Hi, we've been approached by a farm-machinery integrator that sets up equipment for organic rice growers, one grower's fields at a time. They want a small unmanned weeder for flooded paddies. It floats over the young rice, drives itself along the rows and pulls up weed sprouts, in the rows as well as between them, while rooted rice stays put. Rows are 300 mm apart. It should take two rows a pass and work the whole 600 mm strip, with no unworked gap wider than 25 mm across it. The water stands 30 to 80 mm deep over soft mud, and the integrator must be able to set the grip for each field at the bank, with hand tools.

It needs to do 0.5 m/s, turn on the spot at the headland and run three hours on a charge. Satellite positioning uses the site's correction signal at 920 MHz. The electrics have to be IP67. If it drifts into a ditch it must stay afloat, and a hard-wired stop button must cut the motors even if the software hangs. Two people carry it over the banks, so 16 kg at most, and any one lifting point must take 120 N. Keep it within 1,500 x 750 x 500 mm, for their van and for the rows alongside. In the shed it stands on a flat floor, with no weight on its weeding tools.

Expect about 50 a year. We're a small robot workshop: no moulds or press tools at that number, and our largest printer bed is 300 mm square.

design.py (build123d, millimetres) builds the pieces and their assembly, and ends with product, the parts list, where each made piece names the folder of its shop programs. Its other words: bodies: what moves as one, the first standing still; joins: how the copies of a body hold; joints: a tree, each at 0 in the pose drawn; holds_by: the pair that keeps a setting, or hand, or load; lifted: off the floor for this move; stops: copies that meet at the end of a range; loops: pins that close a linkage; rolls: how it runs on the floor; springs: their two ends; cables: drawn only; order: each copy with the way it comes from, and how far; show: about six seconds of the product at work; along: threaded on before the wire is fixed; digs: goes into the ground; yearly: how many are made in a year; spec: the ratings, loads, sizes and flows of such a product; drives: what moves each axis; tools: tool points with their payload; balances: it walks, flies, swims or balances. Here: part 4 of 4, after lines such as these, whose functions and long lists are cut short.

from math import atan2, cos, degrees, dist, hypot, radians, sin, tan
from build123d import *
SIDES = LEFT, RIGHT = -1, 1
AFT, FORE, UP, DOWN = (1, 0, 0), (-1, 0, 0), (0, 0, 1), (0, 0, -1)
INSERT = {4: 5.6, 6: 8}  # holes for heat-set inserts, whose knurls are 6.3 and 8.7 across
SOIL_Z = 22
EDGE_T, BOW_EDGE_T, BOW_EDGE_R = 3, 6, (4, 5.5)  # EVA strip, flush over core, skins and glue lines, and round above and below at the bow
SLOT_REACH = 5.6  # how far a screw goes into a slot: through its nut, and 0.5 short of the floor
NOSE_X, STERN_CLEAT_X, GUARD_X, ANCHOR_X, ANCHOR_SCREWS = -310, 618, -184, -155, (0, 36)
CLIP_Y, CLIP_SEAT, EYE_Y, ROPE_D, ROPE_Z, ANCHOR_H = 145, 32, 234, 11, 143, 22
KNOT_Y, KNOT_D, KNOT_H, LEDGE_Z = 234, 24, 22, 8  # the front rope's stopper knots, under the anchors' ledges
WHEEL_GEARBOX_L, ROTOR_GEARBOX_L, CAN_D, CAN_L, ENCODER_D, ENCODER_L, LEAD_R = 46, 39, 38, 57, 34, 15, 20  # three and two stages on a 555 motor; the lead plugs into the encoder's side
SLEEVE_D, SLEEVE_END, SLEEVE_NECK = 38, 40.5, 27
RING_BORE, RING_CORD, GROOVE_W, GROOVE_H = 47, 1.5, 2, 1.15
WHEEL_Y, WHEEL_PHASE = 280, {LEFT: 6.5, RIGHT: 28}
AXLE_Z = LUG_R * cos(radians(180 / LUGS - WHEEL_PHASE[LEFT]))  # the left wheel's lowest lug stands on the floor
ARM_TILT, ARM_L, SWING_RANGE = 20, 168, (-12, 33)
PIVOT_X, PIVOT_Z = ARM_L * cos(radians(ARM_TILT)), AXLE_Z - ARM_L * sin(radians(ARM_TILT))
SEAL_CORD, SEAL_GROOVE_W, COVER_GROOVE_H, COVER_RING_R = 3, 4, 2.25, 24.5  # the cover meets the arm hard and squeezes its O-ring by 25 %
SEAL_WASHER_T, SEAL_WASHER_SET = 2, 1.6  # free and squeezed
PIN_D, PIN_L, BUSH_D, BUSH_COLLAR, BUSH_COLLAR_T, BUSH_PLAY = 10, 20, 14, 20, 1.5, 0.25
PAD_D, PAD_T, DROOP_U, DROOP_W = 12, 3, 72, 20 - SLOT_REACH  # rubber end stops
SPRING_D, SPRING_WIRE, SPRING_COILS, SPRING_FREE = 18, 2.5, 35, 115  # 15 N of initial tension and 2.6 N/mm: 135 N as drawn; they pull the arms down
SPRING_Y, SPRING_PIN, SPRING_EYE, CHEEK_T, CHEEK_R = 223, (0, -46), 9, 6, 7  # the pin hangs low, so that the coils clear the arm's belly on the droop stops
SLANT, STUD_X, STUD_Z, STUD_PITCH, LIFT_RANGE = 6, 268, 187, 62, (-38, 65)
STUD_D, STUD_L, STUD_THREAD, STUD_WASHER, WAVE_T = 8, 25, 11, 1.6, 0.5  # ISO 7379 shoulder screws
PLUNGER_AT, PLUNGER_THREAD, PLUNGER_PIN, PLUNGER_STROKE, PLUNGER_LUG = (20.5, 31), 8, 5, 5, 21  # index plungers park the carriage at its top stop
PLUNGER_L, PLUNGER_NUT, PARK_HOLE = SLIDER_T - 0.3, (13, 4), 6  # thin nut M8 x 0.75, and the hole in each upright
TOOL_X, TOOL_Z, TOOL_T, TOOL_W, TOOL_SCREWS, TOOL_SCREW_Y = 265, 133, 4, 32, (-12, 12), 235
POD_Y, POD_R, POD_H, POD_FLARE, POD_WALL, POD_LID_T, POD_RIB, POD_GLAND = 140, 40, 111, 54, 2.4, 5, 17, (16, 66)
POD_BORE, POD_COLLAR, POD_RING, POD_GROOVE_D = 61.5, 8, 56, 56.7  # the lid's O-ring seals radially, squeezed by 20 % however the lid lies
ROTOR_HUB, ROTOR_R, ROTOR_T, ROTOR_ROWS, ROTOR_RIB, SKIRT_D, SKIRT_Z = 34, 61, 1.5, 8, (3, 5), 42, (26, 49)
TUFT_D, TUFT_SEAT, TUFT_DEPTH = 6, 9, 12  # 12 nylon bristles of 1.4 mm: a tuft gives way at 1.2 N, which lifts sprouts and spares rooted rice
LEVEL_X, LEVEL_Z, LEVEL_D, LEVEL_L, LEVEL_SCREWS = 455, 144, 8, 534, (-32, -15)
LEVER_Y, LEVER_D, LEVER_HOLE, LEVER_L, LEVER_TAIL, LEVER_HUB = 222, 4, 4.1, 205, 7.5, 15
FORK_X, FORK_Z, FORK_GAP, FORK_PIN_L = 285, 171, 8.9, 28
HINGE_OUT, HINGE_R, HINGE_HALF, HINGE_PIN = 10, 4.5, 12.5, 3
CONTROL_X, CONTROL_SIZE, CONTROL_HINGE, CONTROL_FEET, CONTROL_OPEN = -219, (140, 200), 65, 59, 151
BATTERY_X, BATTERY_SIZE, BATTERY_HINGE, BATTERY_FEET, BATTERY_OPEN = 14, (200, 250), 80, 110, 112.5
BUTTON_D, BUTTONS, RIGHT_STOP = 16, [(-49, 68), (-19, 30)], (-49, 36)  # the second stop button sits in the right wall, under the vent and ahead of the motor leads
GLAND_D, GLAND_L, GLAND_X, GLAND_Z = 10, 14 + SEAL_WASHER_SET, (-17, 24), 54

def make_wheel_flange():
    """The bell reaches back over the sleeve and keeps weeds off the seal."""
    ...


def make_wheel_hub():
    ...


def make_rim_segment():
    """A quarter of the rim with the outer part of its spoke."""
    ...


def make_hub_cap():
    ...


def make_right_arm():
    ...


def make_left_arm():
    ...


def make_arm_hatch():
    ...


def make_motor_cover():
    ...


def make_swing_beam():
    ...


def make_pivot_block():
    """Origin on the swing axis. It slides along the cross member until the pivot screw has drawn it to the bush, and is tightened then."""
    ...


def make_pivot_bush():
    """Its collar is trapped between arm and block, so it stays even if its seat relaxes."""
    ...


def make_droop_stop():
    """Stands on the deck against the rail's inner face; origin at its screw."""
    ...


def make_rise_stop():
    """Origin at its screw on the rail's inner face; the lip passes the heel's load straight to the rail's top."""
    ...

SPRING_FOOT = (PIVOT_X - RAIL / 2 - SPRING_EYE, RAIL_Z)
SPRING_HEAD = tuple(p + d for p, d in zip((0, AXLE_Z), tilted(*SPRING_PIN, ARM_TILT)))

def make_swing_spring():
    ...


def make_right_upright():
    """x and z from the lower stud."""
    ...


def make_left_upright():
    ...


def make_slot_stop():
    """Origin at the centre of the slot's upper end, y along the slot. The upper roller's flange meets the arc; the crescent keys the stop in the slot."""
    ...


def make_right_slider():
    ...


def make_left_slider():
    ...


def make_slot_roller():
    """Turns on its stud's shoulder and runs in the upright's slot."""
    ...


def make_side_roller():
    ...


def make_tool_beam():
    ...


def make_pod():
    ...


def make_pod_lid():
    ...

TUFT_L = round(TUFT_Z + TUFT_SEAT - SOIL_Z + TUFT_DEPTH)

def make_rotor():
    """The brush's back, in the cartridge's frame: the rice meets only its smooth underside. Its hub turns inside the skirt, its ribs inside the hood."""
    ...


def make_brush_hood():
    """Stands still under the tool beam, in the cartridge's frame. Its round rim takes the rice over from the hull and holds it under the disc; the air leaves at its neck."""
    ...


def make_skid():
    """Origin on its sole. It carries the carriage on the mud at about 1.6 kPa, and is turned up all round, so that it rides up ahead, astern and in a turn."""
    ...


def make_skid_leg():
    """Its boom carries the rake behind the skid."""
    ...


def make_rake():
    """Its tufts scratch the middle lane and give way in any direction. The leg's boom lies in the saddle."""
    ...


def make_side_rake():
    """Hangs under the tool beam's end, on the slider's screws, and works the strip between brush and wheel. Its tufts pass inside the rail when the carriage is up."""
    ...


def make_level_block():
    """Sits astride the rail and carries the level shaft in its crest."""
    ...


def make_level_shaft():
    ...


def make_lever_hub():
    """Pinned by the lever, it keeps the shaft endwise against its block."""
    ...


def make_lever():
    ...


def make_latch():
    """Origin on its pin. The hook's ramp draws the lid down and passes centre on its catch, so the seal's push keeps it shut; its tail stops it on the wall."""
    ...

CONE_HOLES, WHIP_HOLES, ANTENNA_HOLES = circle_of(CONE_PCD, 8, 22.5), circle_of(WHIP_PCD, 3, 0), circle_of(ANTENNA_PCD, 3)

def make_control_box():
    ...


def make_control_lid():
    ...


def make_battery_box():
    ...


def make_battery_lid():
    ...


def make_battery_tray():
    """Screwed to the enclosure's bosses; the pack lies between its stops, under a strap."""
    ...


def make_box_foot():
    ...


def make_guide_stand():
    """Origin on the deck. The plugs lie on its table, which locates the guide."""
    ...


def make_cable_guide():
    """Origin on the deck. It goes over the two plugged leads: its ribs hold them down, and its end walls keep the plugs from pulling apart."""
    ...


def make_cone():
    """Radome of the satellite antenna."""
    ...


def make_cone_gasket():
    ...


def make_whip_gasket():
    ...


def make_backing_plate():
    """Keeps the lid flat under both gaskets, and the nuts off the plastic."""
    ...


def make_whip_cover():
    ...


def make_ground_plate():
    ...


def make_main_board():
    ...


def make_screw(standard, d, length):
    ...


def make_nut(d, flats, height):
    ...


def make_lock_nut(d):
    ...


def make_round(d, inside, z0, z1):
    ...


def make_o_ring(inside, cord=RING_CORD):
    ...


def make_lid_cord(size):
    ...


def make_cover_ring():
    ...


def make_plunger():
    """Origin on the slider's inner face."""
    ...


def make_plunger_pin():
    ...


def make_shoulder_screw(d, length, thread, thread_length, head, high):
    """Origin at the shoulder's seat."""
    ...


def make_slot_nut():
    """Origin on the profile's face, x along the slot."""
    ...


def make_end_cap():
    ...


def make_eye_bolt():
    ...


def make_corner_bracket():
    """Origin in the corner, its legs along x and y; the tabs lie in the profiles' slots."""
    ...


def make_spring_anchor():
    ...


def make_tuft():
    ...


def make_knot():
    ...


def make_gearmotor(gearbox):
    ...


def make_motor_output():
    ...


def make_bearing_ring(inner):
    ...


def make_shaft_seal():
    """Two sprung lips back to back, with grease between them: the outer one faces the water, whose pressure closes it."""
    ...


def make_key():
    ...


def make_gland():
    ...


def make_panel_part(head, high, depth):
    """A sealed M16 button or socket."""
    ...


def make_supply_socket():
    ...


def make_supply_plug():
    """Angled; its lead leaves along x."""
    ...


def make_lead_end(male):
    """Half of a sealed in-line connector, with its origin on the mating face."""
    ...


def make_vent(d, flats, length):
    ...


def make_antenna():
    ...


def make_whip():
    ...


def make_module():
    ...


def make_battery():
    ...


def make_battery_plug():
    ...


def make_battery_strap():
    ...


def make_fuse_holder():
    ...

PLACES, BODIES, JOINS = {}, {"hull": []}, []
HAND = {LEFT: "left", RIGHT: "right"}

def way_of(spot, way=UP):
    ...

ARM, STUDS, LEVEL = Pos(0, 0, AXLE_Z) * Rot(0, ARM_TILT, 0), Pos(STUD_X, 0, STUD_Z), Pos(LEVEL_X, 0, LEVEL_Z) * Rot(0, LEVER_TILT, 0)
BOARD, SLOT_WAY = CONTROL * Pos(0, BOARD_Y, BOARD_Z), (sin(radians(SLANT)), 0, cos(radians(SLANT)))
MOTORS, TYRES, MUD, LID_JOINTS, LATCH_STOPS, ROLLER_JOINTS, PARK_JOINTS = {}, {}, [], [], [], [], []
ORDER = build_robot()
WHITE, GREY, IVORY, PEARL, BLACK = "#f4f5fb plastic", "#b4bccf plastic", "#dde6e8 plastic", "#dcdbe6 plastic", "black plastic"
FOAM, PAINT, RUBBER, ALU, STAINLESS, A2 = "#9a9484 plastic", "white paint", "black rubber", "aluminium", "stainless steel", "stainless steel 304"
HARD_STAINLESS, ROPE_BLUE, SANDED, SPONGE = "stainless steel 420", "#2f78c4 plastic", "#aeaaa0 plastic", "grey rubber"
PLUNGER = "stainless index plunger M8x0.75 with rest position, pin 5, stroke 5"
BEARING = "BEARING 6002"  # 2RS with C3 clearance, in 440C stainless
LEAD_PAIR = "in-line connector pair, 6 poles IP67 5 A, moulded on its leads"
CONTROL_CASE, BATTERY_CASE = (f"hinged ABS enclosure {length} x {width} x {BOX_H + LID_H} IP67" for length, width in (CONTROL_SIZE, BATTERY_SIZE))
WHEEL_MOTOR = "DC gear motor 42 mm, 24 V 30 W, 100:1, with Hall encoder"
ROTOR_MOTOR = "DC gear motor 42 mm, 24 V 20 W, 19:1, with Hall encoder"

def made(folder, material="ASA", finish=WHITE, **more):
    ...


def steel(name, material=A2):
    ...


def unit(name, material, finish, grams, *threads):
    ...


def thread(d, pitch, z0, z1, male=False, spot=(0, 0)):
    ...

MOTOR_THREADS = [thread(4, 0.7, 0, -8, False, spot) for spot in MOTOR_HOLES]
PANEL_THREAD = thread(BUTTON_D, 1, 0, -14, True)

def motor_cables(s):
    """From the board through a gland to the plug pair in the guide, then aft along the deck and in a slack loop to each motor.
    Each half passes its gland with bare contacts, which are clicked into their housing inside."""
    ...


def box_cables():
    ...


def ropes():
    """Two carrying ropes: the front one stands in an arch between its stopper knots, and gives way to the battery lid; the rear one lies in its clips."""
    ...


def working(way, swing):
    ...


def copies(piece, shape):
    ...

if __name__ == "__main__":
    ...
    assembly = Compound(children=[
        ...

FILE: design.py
        *copies("Wheel flange", make_wheel_flange()),  # Wheel flange
        *copies("Wheel hub", make_wheel_hub()),  # Wheel hub
        *copies("Rim segment", make_rim_segment()),  # Rim segment
        *copies("Hub cap", make_hub_cap()),  # Hub cap
        *copies("Left arm", make_left_arm()),  # Left arm
        *copies("Right arm", make_right_arm()),  # Right arm
        *copies("Arm hatch", make_arm_hatch()),  # Arm hatch
        *copies("Motor cover", make_motor_cover()),  # Motor cover
        *copies("Cover O-ring", make_cover_ring()),  # Cover O-ring
        *copies("Swing beam", make_swing_beam()),  # Swing beam
        *copies("Left pivot block", make_pivot_block()),  # Left pivot block
        *copies("Right pivot block", make_pivot_block()),  # Right pivot block
        *copies("Pivot bush", make_pivot_bush()),  # Pivot bush
        *copies("Droop stop", make_droop_stop()),  # Droop stop
        *copies("Rise stop", make_rise_stop()),  # Rise stop
        *copies("Left upright", make_left_upright()),  # Left upright
        *copies("Right upright", make_right_upright()),  # Right upright
        *copies("Slot stop", make_slot_stop()),  # Slot stop
        *copies("Left slider", make_left_slider()),  # Left slider
        *copies("Right slider", make_right_slider()),  # Right slider
        *copies("Slot roller", make_slot_roller()),  # Slot roller
        *copies("Side roller", make_side_roller()),  # Side roller
        *copies("Tool beam", make_tool_beam()),  # Tool beam
        *copies("Pod", make_pod()),  # Pod
        *copies("Pod O-ring", make_o_ring(POD_RING, SEAL_CORD)),  # Pod O-ring
        *copies("Pod lid", make_pod_lid()),  # Pod lid
        *copies("Rotor", make_rotor()),  # Rotor
        *copies("Brush hood", make_brush_hood()),  # Brush hood
        *copies("Rake", make_rake()),  # Rake
        *copies("Side rake", make_side_rake()),  # Side rake
        *copies("Skid", make_skid()),  # Skid
        *copies("Skid leg", make_skid_leg()),  # Skid leg
        *copies("Level block", make_level_block()),  # Level block
        *copies("Level shaft", make_level_shaft()),  # Level shaft
        *copies("Lever hub", make_lever_hub()),  # Lever hub
        *copies("Lever", make_lever()),  # Lever
        *copies("Control box", make_control_box()),  # Control box
        *copies("Control lid", make_control_lid()),  # Control lid
        *copies("Battery box", make_battery_box()),  # Battery box
        *copies("Battery lid", make_battery_lid()),  # Battery lid
        *copies("Latch", make_latch()),  # Latch
        *copies("Hinge pin", make_round(HINGE_PIN, 0, 0, 2 * HINGE_HALF)),  # Hinge pin
        *copies("Battery tray", make_battery_tray()),  # Battery tray
        *copies("Box foot", make_box_foot()),  # Box foot
        *copies("Guide stand", make_guide_stand()),  # Guide stand
        *copies("Cable guide", make_cable_guide()),  # Cable guide
        *copies("Cone", make_cone()),  # Cone
        *copies("Cone gasket", make_cone_gasket()),  # Cone gasket
        *copies("Whip cover", make_whip_cover()),  # Whip cover
        *copies("Whip gasket", make_whip_gasket()),  # Whip gasket
        *copies("Backing plate", make_backing_plate()),  # Backing plate
        *copies("Ground plate", make_ground_plate()),  # Ground plate
        *copies("Main board", make_main_board()),  # Main board
        *copies("Button screw M3x10", make_screw("ISO7380", 3, 10)),  # Button screw M3x10
        *copies("Button screw M3x12", make_screw("ISO7380", 3, 12)),  # Button screw M3x12
        *copies("Button screw M4x40", make_screw("ISO7380", 4, 40)),  # Button screw M4x40
        *copies("Button screw M5x10", make_screw("ISO7380", 5, 10)),  # Button screw M5x10
        *copies("Button screw M5x12", make_screw("ISO7380", 5, 12)),  # Button screw M5x12
        *copies("Button screw M5x20", make_screw("ISO7380", 5, 20)),  # Button screw M5x20
        *copies("Button screw M5x40", make_screw("ISO7380", 5, 40)),  # Button screw M5x40
        *copies("Sealing screw M3x16", make_screw("ISO7380", 3, 16)),  # Sealing screw M3x16
        *copies("Cap screw M4x16", make_screw("ISO4762", 4, 16)),  # Cap screw M4x16
        *copies("Cap screw M4x20", make_screw("ISO4762", 4, 20)),  # Cap screw M4x20
        *copies("Cap screw M4x25", make_screw("ISO4762", 4, 25)),  # Cap screw M4x25
        *copies("Cap screw M5x70", make_screw("ISO4762", 5, 70)),  # Cap screw M5x70
        *copies("Countersunk screw M4x10", make_screw("ISO10642", 4, 10)),  # Countersunk screw M4x10
        *copies("Countersunk screw M6x12", make_screw("ISO10642", 6, 12)),  # Countersunk screw M6x12
        *copies("Tapping screw 2.2x9.5", make_screw("TAPPING", 2.2, 9.5)),  # Tapping screw 2.2x9.5
        *copies("Tapping screw 2.9x13", make_screw("TAPPING", 2.9, 13)),  # Tapping screw 2.9x13
        *copies("Tapping screw 2.9x9.5", make_screw("TAPPING", 2.9, 9.5)),  # Tapping screw 2.9x9.5
        *copies("Tapping screw 4.2x13", make_screw("TAPPING", 4.2, 13)),  # Tapping screw 4.2x13
        *copies("Tapping screw 4.2x16", make_screw("TAPPING", 4.2, 16)),  # Tapping screw 4.2x16
        *copies("Tapping screw 4.2x19", make_screw("TAPPING", 4.2, 19)),  # Tapping screw 4.2x19
        *copies("Tapping screw 4.2x50", make_screw("TAPPING", 4.2, 50)),  # Tapping screw 4.2x50
        *copies("Nut M3", make_lock_nut(3)),  # Nut M3
        *copies("Nut M4", make_lock_nut(4)),  # Nut M4
        *copies("Nut M5", make_lock_nut(5)),  # Nut M5
        *copies("Nut M6", make_lock_nut(6)),  # Nut M6
        *copies("Washer M6", make_round(12, 6.4, 0, STUD_WASHER)),  # Washer M6
        *copies("Wave washer M5", make_round(10, 5.3, 0, WAVE_T)),  # Wave washer M5
        *copies("Insert M4x8", make_round(INSERT[4], 4, -8, 0)),  # Insert M4x8
        *copies("Insert M6x10", make_round(INSERT[6], 6, -10, 0)),  # Insert M6x10
        *copies("O-ring 47", make_o_ring(RING_BORE)),  # O-ring 47
        *copies("Seal washer 16", make_round(21, BUTTON_D, 0, SEAL_WASHER_T)),  # Seal washer 16
        *copies("Seal washer 10", make_round(15, GLAND_D, 0, SEAL_WASHER_T)),  # Seal washer 10
        *copies("Axle screw", make_screw("ISO7380", 5, 12)),  # Axle screw
        *copies("Stud", make_shoulder_screw(STUD_D, STUD_L, 6, STUD_THREAD, 13, 5.5)),  # Stud
        *copies("Fork pin", make_round(4, 0, 0, FORK_PIN_L)),  # Fork pin
        *copies("Plunger", make_plunger()),  # Plunger
        *copies("Plunger pin", make_plunger_pin()),  # Plunger pin
        *copies("Plunger nut", make_nut(PLUNGER_THREAD, *PLUNGER_NUT)),  # Plunger nut
        *copies("Stop pad", make_round(PAD_D, 0, -PAD_T, 0)),  # Stop pad
        *copies("Bearing inner ring", make_bearing_ring(True)),  # Bearing inner ring
        *copies("Bearing outer ring", make_bearing_ring(False)),  # Bearing outer ring
        *copies("Shaft seal", make_shaft_seal()),  # Shaft seal
        *copies("Seal skirt", make_round(SKIRT_D, SLEEVE_D + 0.1, *SKIRT_Z)),  # Seal skirt
        *copies("Tuft", make_tuft()),  # Tuft
        *copies("Key", make_key()),  # Key
        *copies("Slot nut", make_slot_nut()),  # Slot nut
        *copies("End cap", make_end_cap()),  # End cap
        *copies("Eye bolt", make_eye_bolt()),  # Eye bolt
        *copies("Corner bracket", make_corner_bracket()),  # Corner bracket
        *copies("Swing spring", make_swing_spring()),  # Swing spring
        *copies("Spring anchor", make_spring_anchor()),  # Spring anchor
        *copies("Rope knot", make_knot()),  # Rope knot
        *copies("Pivot screw", make_shoulder_screw(PIN_D, PIN_L, 8, 13, 16, 7)),  # Pivot screw
        *copies("Roller screw", make_shoulder_screw(5, 6, 4, 8, 9, 4)),  # Roller screw
        *copies("Wheel gearmotor", make_gearmotor(WHEEL_GEARBOX_L)),  # Wheel gearmotor
        *copies("Wheel gearmotor shaft", make_motor_output()),  # Wheel gearmotor shaft
        *copies("Rotor gearmotor", make_gearmotor(ROTOR_GEARBOX_L)),  # Rotor gearmotor
        *copies("Rotor gearmotor shaft", make_motor_output()),  # Rotor gearmotor shaft
        *copies("Gland", make_gland()),  # Gland
        *copies("Gland nut", make_nut(GLAND_D, 14, 4)),  # Gland nut
        *copies("Vent", make_vent(6, 11, 8)),  # Vent
        *copies("Box vent", make_vent(GLAND_D, 15, 10)),  # Box vent
        *copies("Stop button", make_panel_part(21, 3, 26)),  # Stop button
        *copies("Power button", make_panel_part(21, 3, 26)),  # Power button
        *copies("Charging socket", make_panel_part(22, 12, 22)),  # Charging socket
        *copies("Supply socket", make_supply_socket()),  # Supply socket
        *copies("Supply plug", make_supply_plug()),  # Supply plug
        *copies("Lead socket", make_lead_end(False)),  # Lead socket
        *copies("Lead plug", make_lead_end(True)),  # Lead plug
        *copies("Panel nut", make_nut(BUTTON_D, 19, 3)),  # Panel nut
        *copies("Control lid cord", make_lid_cord(CONTROL_SIZE)),  # Control lid cord

        *copies("Battery lid cord", make_lid_cord(BATTERY_SIZE)),  # Battery lid cord
        *copies("Satellite antenna", make_antenna()),  # Satellite antenna
        *copies("Radio antenna", make_whip()),  # Radio antenna
        *copies("Antenna nut", make_nut(6, 8, 2)),  # Antenna nut
        *copies("Satellite receiver", make_module()),  # Satellite receiver
        *copies("Radio modem", make_module()),  # Radio modem
        *copies("Battery", make_battery()),  # Battery
        *copies("Battery strap", make_battery_strap()),  # Battery strap
        *copies("Battery plug", make_battery_plug()),  # Battery plug
        *copies("Fuse holder", make_fuse_holder()),  # Fuse holder
        *copies("Charge fuse holder", make_fuse_holder()),  # Charge fuse holder
    ])

product = {
    "name": "Paddy weeding robot SV01",
    "yearly": 50,
    "pieces": {
        "Bow core": made("bow_core", "foam", FOAM),
        "Main core": made("main_core", "foam", FOAM),
        "Stern core": made("stern_core", "foam", FOAM),
        "Bow deck": made("bow_deck", "ASA", GREY),
        "Fore deck": made("fore_deck", "ASA", GREY),
        "Main deck": made("main_deck", "ASA", GREY),
        "Stern deck": made("stern_deck", "ASA", GREY),
        "Bow sole": made("bow_sole", "ASA", GREY),
        "Main sole": made("main_sole", "ASA", GREY),
        "Stern sole": made("stern_sole", "ASA", GREY),
        "Bow edging": {"bought": f"closed-cell EVA strip 35 x {BOW_EDGE_T}, cut to length, trimmed to the rake and sanded round", "material": "foam", "finish": SANDED},
        "Main edging": {"bought": f"closed-cell EVA strip 32 x {EDGE_T}, cut to length and trimmed flush", "material": "foam", "finish": FOAM},
        "Stern edging": {"bought": f"closed-cell EVA strip 32 x {EDGE_T}, cut to length and trimmed to the rake", "material": "foam", "finish": FOAM},
        "Hard point": made("hard_point"),
        "Deck plug": made("deck_plug"),
        "Bow cleat": made("bow_cleat"),
        "Bow rod": made("bow_rod", "aluminium 6063-T6", ALU),
        "Rail": made("rail", "aluminium 6063-T6", ALU),
        "Cross member": made("cross_member", "aluminium 6063-T6", ALU),
        "Rail nose": made("rail_nose"),
        "Stern cleat": made("stern_cleat"),
        "Wheel guard": made("wheel_guard"),
        "Left rope anchor": made("left_rope_anchor"),
        "Right rope anchor": made("right_rope_anchor"),
        "Rope clip": made("rope_clip"),
        "Motor plate": made("motor_plate", "aluminium 6061-T6", ALU),
        "Bearing sleeve": made("bearing_sleeve", "aluminium 6061-T6", ALU),
        "Axle": made("axle", HARD_STAINLESS, STAINLESS),
        "End washer": made("end_washer", "stainless steel 304", STAINLESS),
        "Wheel flange": made("wheel_flange", "aluminium 6061-T6", PAINT),
        "Wheel hub": made("wheel_hub"),
        "Rim segment": made("rim_segment"),
        "Hub cap": made("hub_cap"),
        "Left arm": made("left_arm"),
        "Right arm": made("right_arm"),
        "Arm hatch": made("arm_hatch"),
        "Motor cover": made("motor_cover"),
        "Cover O-ring": unit("O-ring 81 x 3, silicone 50 Shore A", "silicone", RUBBER, 2.1),
        "Swing beam": made("swing_beam", "aluminium 6063-T6", PAINT),
        "Left pivot block": made("pivot_block", "aluminium 6061-T6", ALU),
        "Right pivot block": made("pivot_block", "aluminium 6061-T6", ALU),
        "Pivot bush": made("pivot_bush", "acetal (POM)", WHITE),
        "Droop stop": made("droop_stop"),
        "Rise stop": made("rise_stop"),
        "Left upright": made("left_upright", "aluminium 5052-H32", ALU),
        "Right upright": made("right_upright", "aluminium 5052-H32", ALU),
        "Slot stop": made("slot_stop"),
        "Left slider": made("left_slider"),
        "Right slider": made("right_slider"),
        "Slot roller": made("slot_roller", "acetal (POM)", WHITE),
        "Side roller": made("side_roller"),
        "Tool beam": made("tool_beam", "aluminium 5052-H32", ALU),
        "Pod": made("pod"),
        "Pod O-ring": {"bought": f"ORING {POD_RING}x{SEAL_CORD}"},
        "Pod lid": made("pod_lid"),
        "Rotor": made("rotor"),
        "Brush hood": made("brush_hood"),
        "Rake": made("rake"),
        "Side rake": made("side_rake"),
        "Skid": made("skid", "aluminium 5052-H32", ALU),
        "Skid leg": made("skid_leg"),
        "Level block": made("level_block"),
        "Level shaft": made("level_shaft", "aluminium 6061-T6", ALU),
        "Lever hub": made("lever_hub"),
        "Lever": made("lever", "stainless spring steel 301", STAINLESS),
        "Control box": {"bought": f"{CONTROL_CASE}: base, with holes cut to order", "material": "ABS", "finish": IVORY},
        "Control lid": {"bought": f"{CONTROL_CASE}: lid, with holes cut to order", "material": "ABS", "finish": IVORY},
        "Battery box": {"bought": f"{BATTERY_CASE}: base, with holes cut to order", "material": "ABS", "finish": PEARL},
        "Battery lid": {"bought": f"{BATTERY_CASE}: lid", "material": "ABS", "finish": PEARL},
        "Latch": {"bought": "snap latch of the enclosures", "material": "PC", "finish": PEARL},
        "Hinge pin": steel("hinge pin 3 x 25 of the enclosures, knurled"),
        "Battery tray": made("battery_tray"),
        "Box foot": made("box_foot"),
        "Guide stand": made("guide_stand"),
        "Cable guide": made("cable_guide"),
        "Cone": made("cone"),
        "Cone gasket": made("cone_gasket", "foam", SPONGE),
        "Whip cover": made("whip_cover"),
        "Whip gasket": made("whip_gasket", "foam", SPONGE),
        "Backing plate": made("backing_plate", "aluminium 5052-H32", ALU),
        "Ground plate": made("ground_plate", "aluminium 5052-H32", ALU),
        "Main board": made("main_board", "FR4", "green"),
        # Machine screws that have neither a lock nut nor a wave washer are bought with a nylon locking patch.
        "Button screw M3x10": steel("ISO7380 M3x10"),
        "Button screw M3x12": steel("ISO7380 M3x12"),
        "Button screw M4x40": steel("ISO7380 M4x40"),
        "Button screw M5x10": steel("ISO7380 M5x10"),
        "Button screw M5x12": steel("ISO7380 M5x12"),
        "Button screw M5x20": steel("ISO7380 M5x20"),
        "Button screw M5x40": steel("ISO7380 M5x40"),
        "Sealing screw M3x16": unit("self-sealing button screw M3x16, O-ring under its head", A2, STAINLESS, 1, thread(3, 0.5, 0, -16, True)),
        "Cap screw M4x16": steel("ISO4762 M4x16"),
        "Cap screw M4x20": steel("ISO4762 M4x20"),
        "Cap screw M4x25": steel("ISO4762 M4x25"),
        "Cap screw M5x70": steel("ISO4762 M5x70"),
        "Countersunk screw M4x10": steel("ISO10642 M4x10"),
        "Countersunk screw M6x12": steel("ISO10642 M6x12"),
        "Tapping screw 2.2x9.5": steel("TAPPING 2.2x9.5"),
        "Tapping screw 2.9x13": steel("TAPPING 2.9x13"),
        "Tapping screw 2.9x9.5": steel("TAPPING 2.9x9.5"),
        "Tapping screw 4.2x13": steel("TAPPING 4.2x13"),
        "Tapping screw 4.2x16": steel("TAPPING 4.2x16"),
        "Tapping screw 4.2x19": steel("TAPPING 4.2x19"),
        "Tapping screw 4.2x50": steel("TAPPING 4.2x50"),
        "Nut M3": steel("ISO10511 M3"),
        "Nut M4": steel("ISO10511 M4"),
        "Nut M5": steel("ISO7040 M5"),
        "Nut M6": steel("ISO7040 M6"),
        "Washer M6": steel("ISO7089 M6"),
        "Wave washer M5": steel("DIN137 M5"),
        "Insert M4x8": unit("heat-set insert M4 x 8, knurl 6.3, for a 5.6 hole", "brass C360", "brass", 1, thread(4, 0.7, 0, -8)),
        "Insert M6x10": unit("heat-set insert M6 x 10, knurl 8.7, for an 8 hole", "brass C360", "brass", 2.3, thread(6, 1, 0, -10)),
        "O-ring 47": {"bought": "ORING 47x1.5"},
        "Seal washer 16": unit("flat sealing washer 16 x 21 x 2, 50 Shore A", "rubber EPDM", RUBBER, 0.4),
        "Seal washer 10": unit("flat sealing washer 10 x 15 x 2, 50 Shore A", "rubber EPDM", RUBBER, 0.2),
        "Axle screw": unit("button screw ISO 7380 M5x12 with locking patch", A2, STAINLESS, 2.7, thread(5, 0.8, 0, -12, True)),
        "Stud": unit("shoulder screw ISO 7379 8x25 M6", A2, STAINLESS, 17, thread(6, 1, 0, -STUD_THREAD, True)),
        "Fork pin": steel("ISO2338 4x28"),
        "Plunger": unit(PLUNGER, A2, STAINLESS, 7, thread(PLUNGER_THREAD, 0.75, 0, -PLUNGER_L, True)),
        "Plunger pin": unit(PLUNGER, A2, WHITE, 7),
        "Plunger nut": steel("ISO4035 M8x0.75"),
        "Stop pad": {"bought": "FOOT 12x3"},
        "Bearing inner ring": {**steel(BEARING, HARD_STAINLESS), "grams": 10},
        "Bearing outer ring": {**steel(BEARING, HARD_STAINLESS), "grams": 20},
        "Shaft seal": unit("shaft seal 15x30x7 with two opposed lips and stainless springs, type DC", "rubber NBR", RUBBER, 6),
        "Seal skirt": unit("hose 38 x 2, cut 23 long", "rubber EPDM", RUBBER, 7),
        "Tuft": unit(f"brush tuft {TUFT_D} x {TUFT_L}, 12 nylon bristles of 1.4 mm, fused at the root", "PA6", BLACK, 1.8),
        "Key": unit("parallel key DIN 6885 A 5x5x12", A2, STAINLESS, 2),
        "Slot nut": unit("slot nut M5 with spring ball, for 6 mm slots", A2, STAINLESS, 2.5, thread(5, 0.8, -0.5, -SLOT_REACH)),
        "End cap": unit("profile end cap 20x20 with barbed pin", "PA6", BLACK, 2),
        "Eye bolt": unit("eye bolt M5, short shank", A2, STAINLESS, 14, thread(5, 0.8, 0, -SLOT_REACH, True)),
        "Corner bracket": unit("corner bracket 22 x 22 x 18 with slot tabs", "aluminium A380", ALU, 9),
        "Swing spring": unit(f"extension spring {SPRING_WIRE} x {SPRING_D} x {SPRING_FREE} free, {SPRING_COILS} coils, German hooks, 2.6 N/mm, initial tension 15 N", "stainless spring steel 301", STAINLESS, 70),
        "Spring anchor": unit("spring post M5 with eye", A2, STAINLESS, 2, thread(5, 0.8, 0, -SLOT_REACH, True)),
        "Rope knot": unit("stopper knot in the 11 mm rope", "PP", ROPE_BLUE, 8),
        "Pivot screw": unit("shoulder screw ISO 7379 10x20 M8 with locking patch", A2, STAINLESS, 27, thread(8, 1.25, 0, -13, True)),
        "Roller screw": unit("shoulder screw 5x6 M4 with locking patch", A2, STAINLESS, 3, thread(4, 0.7, 0, -8, True)),
        "Wheel gearmotor": unit(WHEEL_MOTOR, "steel C45", "zinc steel", 540, *MOTOR_THREADS),
        "Wheel gearmotor shaft": unit(WHEEL_MOTOR, "steel C45", "steel", 12),
        "Rotor gearmotor": unit(ROTOR_MOTOR, "steel C45", "zinc steel", 470, *MOTOR_THREADS),
        "Rotor gearmotor shaft": unit(ROTOR_MOTOR, "steel C45", "steel", 12),
        "Gland": unit("cable gland M10x1.5 IP68, 4 to 6.5 mm", "PA6", WHITE, 3, thread(10, 1.5, 0, -10, True)),
        "Gland nut": unit("lock nut M10x1.5", "PA6", WHITE, 1, thread(10, 1.5, 0, 4)),
        "Vent": unit("membrane vent M6 with bonded seal, IP67", A2, STAINLESS, 3, thread(6, 1, 0, -8, True)),
        "Box vent": unit("membrane vent M10x1.5, IP68", "PA6", WHITE, 2, thread(10, 1.5, 0, -10, True)),
        "Stop button": unit("stop button 16 mm IP67, latching, normally closed, 36 V 2 A", "PA6", BLACK, 14, PANEL_THREAD),
        "Power button": unit("power switch 16 mm IP67, latching, 36 V 15 A", "PA6", BLACK, 16, PANEL_THREAD),
        "Charging socket": unit("charging socket M16 IP68 with cap, 2 pins, 5 A", "PA6", BLACK, 15, PANEL_THREAD),
        "Supply socket": unit("panel socket M16 IP68, 2 poles, 20 A", "PA6", BLACK, 12, PANEL_THREAD),
        "Supply plug": unit("angled push-lock plug IP68, 2 poles, 20 A", "PA6", BLACK, 14),
        "Lead socket": unit(LEAD_PAIR, "PVC", BLACK, 4),
        "Lead plug": unit(LEAD_PAIR, "PVC", BLACK, 4),
        "Panel nut": unit("panel nut M16x1", "PA6", BLACK, 1, thread(16, 1, 0, 3)),
        "Control lid cord": unit(f"{CONTROL_CASE}: sponge seal 4 mm", "foam", "grey rubber", 3),
        "Battery lid cord": unit(f"{BATTERY_CASE}: sponge seal 4 mm", "foam", "grey rubber", 4),
        "Satellite antenna": unit("helical multi-band GNSS antenna, SMA", "PC", BLACK, 40, *(thread(3, 0.5, 0, 8, False, spot) for spot in ANTENNA_HOLES)),
        "Radio antenna": unit("bulkhead stub antenna 920 MHz", "TPU", BLACK, 10, thread(6, 0.75, 0, -11, True)),
        "Antenna nut": unit("bulkhead nut M6x0.75", "brass C360", "brass", 0.5, thread(6, 0.75, 0, 2)),
        "Satellite receiver": unit("RTK GNSS receiver with inertial unit, 5 V 0.8 W", "ABS", "dark grey plastic", 30),
        "Radio modem": unit("radio modem 920 MHz, 5 V 0.5 W", "ABS", "dark grey plastic", 25),
        "Battery": unit("lithium-ion battery pack 7S3P 25.2 V 10.5 Ah with protection board and thermistor, 20 A", "PVC", "blue plastic", 1100),
        "Battery strap": unit("hook-and-loop cinch strap 20 x 350", "fabric", BLACK, 6),
        "Battery plug": unit("XT60 connector, 2 pins, 30 A", "PA6", "yellow plastic", 4),
        "Fuse holder": unit("blade fuse holder with 15 A fuse, 32 V", "PA6", BLACK, 15),
        "Charge fuse holder": unit("blade fuse holder with 5 A fuse, 32 V", "PA6", BLACK, 15),
    },
    "bodies": BODIES,
    "joins": JOINS,
    "joints": [
        {"name": "swing", "type": "hinge", "on": "hull", "moves": "swing unit", "at": [PIVOT_X, 0, PIVOT_Z], "axis": [0, 1, 0], "range": list(SWING_RANGE), "holds_by": "load",
         "lifted": True},  # no hand lifts it: deeper water lifts the hull, and the wheels droop to the soil
        *({"name": f"{HAND[s]} wheel", "type": "hinge", "on": "swing unit", "moves": f"{HAND[s]} wheel", "at": [0, s * WHEEL_Y, AXLE_Z], "axis": [0, -1, 0]} for s in SIDES),
        {"name": "tool height", "type": "slide", "on": "hull", "moves": "carriage", "at": [STUD_X, 0, STUD_Z], "axis": list(SLOT_WAY), "range": list(LIFT_RANGE), "holds_by": "load"},  # the skid rides on the soil
        *({"name": f"{HAND[s]} rotor", "type": "hinge", "on": "carriage", "moves": f"{HAND[s]} rotor", "at": [TOOL_X, s * POD_Y, TOOL_Z], "axis": [0, 0, s]} for s in SIDES),
        {"name": "level bar", "type": "hinge", "on": "hull", "moves": "level bar", "at": [LEVEL_X, 0, LEVEL_Z], "axis": [0, 1, 0]},
        *ROLLER_JOINTS,
        *PARK_JOINTS,
        *LID_JOINTS,
    ],
    "loops": [{"between": ["level bar", "carriage"], "type": "slot", "at": [FORK_X, s * LEVER_Y, FORK_Z], "axis": [0, 1, 0], "along": way_of(LEVEL, FORE)} for s in SIDES],
    "stops": [
        {"joint": "swing", "at": SWING_RANGE[0], "between": ["Left arm-1", "Stop pad-1"]},
        {"joint": "swing", "at": SWING_RANGE[1], "between": ["Left arm-1", "Stop pad-2"]},
        {"joint": "tool height", "at": LIFT_RANGE[0], "between": ["Slot roller-1", "Left upright-1"]},
        {"joint": "tool height", "at": LIFT_RANGE[1], "between": ["Slot roller-2", "Slot stop-1"]},
        {"joint": "control lid", "at": CONTROL_OPEN, "between": ["Cone-1", "Bow cleat-2"]},
        {"joint": "battery lid", "at": BATTERY_OPEN, "between": ["Battery lid-1", "Cone-1"]},
        *LATCH_STOPS,
    ],
    "springs": [{"copy": f"Swing spring-{n + 1}", "from": ["hull", [SPRING_FOOT[0], s * SPRING_Y, SPRING_FOOT[1]]], "to": ["swing unit", [SPRING_HEAD[0], s * SPRING_Y, SPRING_HEAD[1]]]} for n, s in enumerate(SIDES)],
    # Wheel: 0.095 N m x 100 x 0.7 gives 6.6 N m at 30 rpm. Rotor: 0.064 N m x 19 x 0.8 gives 0.97 N m at 155 rpm. The drivers' current limits set the peaks.
    # Weight and springs press the swing unit down with 15 N m. Hull, skid, brushes and rakes drag 15 to 23 N at 0.3 to 0.6 m/s; at 20 N of push the lugs still carry 76 N, at the rated 49 N they carry 49 N, and they lift at 100 N.
    # At a traction ratio of 0.45 they push 30 N. With the springs in the front holes they push 34 N, and still 27 N on the droop stops.
    "drives": [
        *({"joint": f"{HAND[s]} wheel", "by": MOTORS[f"{HAND[s]} wheel"], "rated": 5, "peak": 12, "speed": 180} for s in SIDES),
        *({"joint": f"{HAND[s]} rotor", "by": MOTORS[f"{HAND[s]} rotor"], "rated": 0.9, "peak": 1.8, "speed": 930} for s in SIDES),
    ],
    "tools": [{"on": f"Rotor-{n + 1}", "at": [TOOL_X, s * POD_Y, SOIL_Z - TUFT_DEPTH], "payload_kg": 0} for n, s in enumerate(SIDES)],
    # The floats displace 16.3 l. In work, wheels and skid stand on the soil and the hull draws 5 to 10 mm; adrift, the two sealed boxes hold 9 l more in reserve.
    "balances": True,
    "rolls": {"along": list(FORE), "wheels": [[name, *tyre] for name, tyre in TYRES.items()]},
    "digs": MUD + [f"Tuft-{n + 1}" for n in range(len(PLACES["Tuft"]))] + [copy for tyre in TYRES.values() for copy in tyre],
    # Battery rail, 25.2 V, 11 A peak: pack, XT60 plug, 15 A fuse, socket and plug on the battery box, supply cable (2 x 1.5 mm2) to J1, power switch on J2.
    # Motor rail, 25.2 V, 11 A peak: through relay K1, after a resistor has charged its capacitors. The coil runs through the two stop buttons, in series on J3 and J10, and the controller's enable transistor.
    # Either stop button acts twice without the controller: it drops K1, and it shuts the buffer U6 that feeds the four bridges' inputs. A1 reads their loop, and finds a welded contact by the motor rail's voltage.
    # 5 V, 1 A from U5: controller A1, satellite receiver (J8) and radio modem (J9). 3.3 V, 0.1 A from A1: the Hall encoders.
    # Left and right wheel motor: U1 and U2, limit 3.2 A, J4 and J5, 5 mm cable (2 x 0.5 mm2 and four encoder cores to A1), each through a plug pair.
    # Left and right rotor motor: U3 and U4, limit 2.1 A, J6 and J7, 5 mm cable (2 x 0.5 mm2 and four encoder cores to A1), each through a plug pair.
    # Each of the eight encoder lines has 2k2 to 3.3 V and 4.7 nF at its plug, and 4k7 and 1 nF at A1's pin: the motor cores' edges leave 0.1 V there.
    # Each antenna reaches its module by a 2 mm coaxial lead; the charging socket goes through a 5 A fuse to the pack's protection board. The drivers brake by shorting the motors.
    "cables": motor_cables(LEFT) + motor_cables(RIGHT) + box_cables() + ropes(),
    "order": ORDER,
    "show": [
        {"move": {"left rotor": 360, "right rotor": 360}, "seconds": 0.8},
        {"move": working(500, 15), "seconds": 1.7, "steady": True},
        {"move": working(1100, -7), "seconds": 2, "steady": True},
        {"move": working(1500, 0), "seconds": 1.5},
    ],
    "spec": {"grams": 14000, "size": [1325, 660, 410], "volts": 25.2, "watts": 65, "run_hours": 3, "ip": 67,
             "loads": [{"joint": "left wheel", "newton_metres": 12}, {"on": "Left rope anchor-1", "newtons": 120, "way": [0, 0.7, 0.7], "at": [ANCHOR_X, -KNOT_Y, ROPE_Z]}]},
}
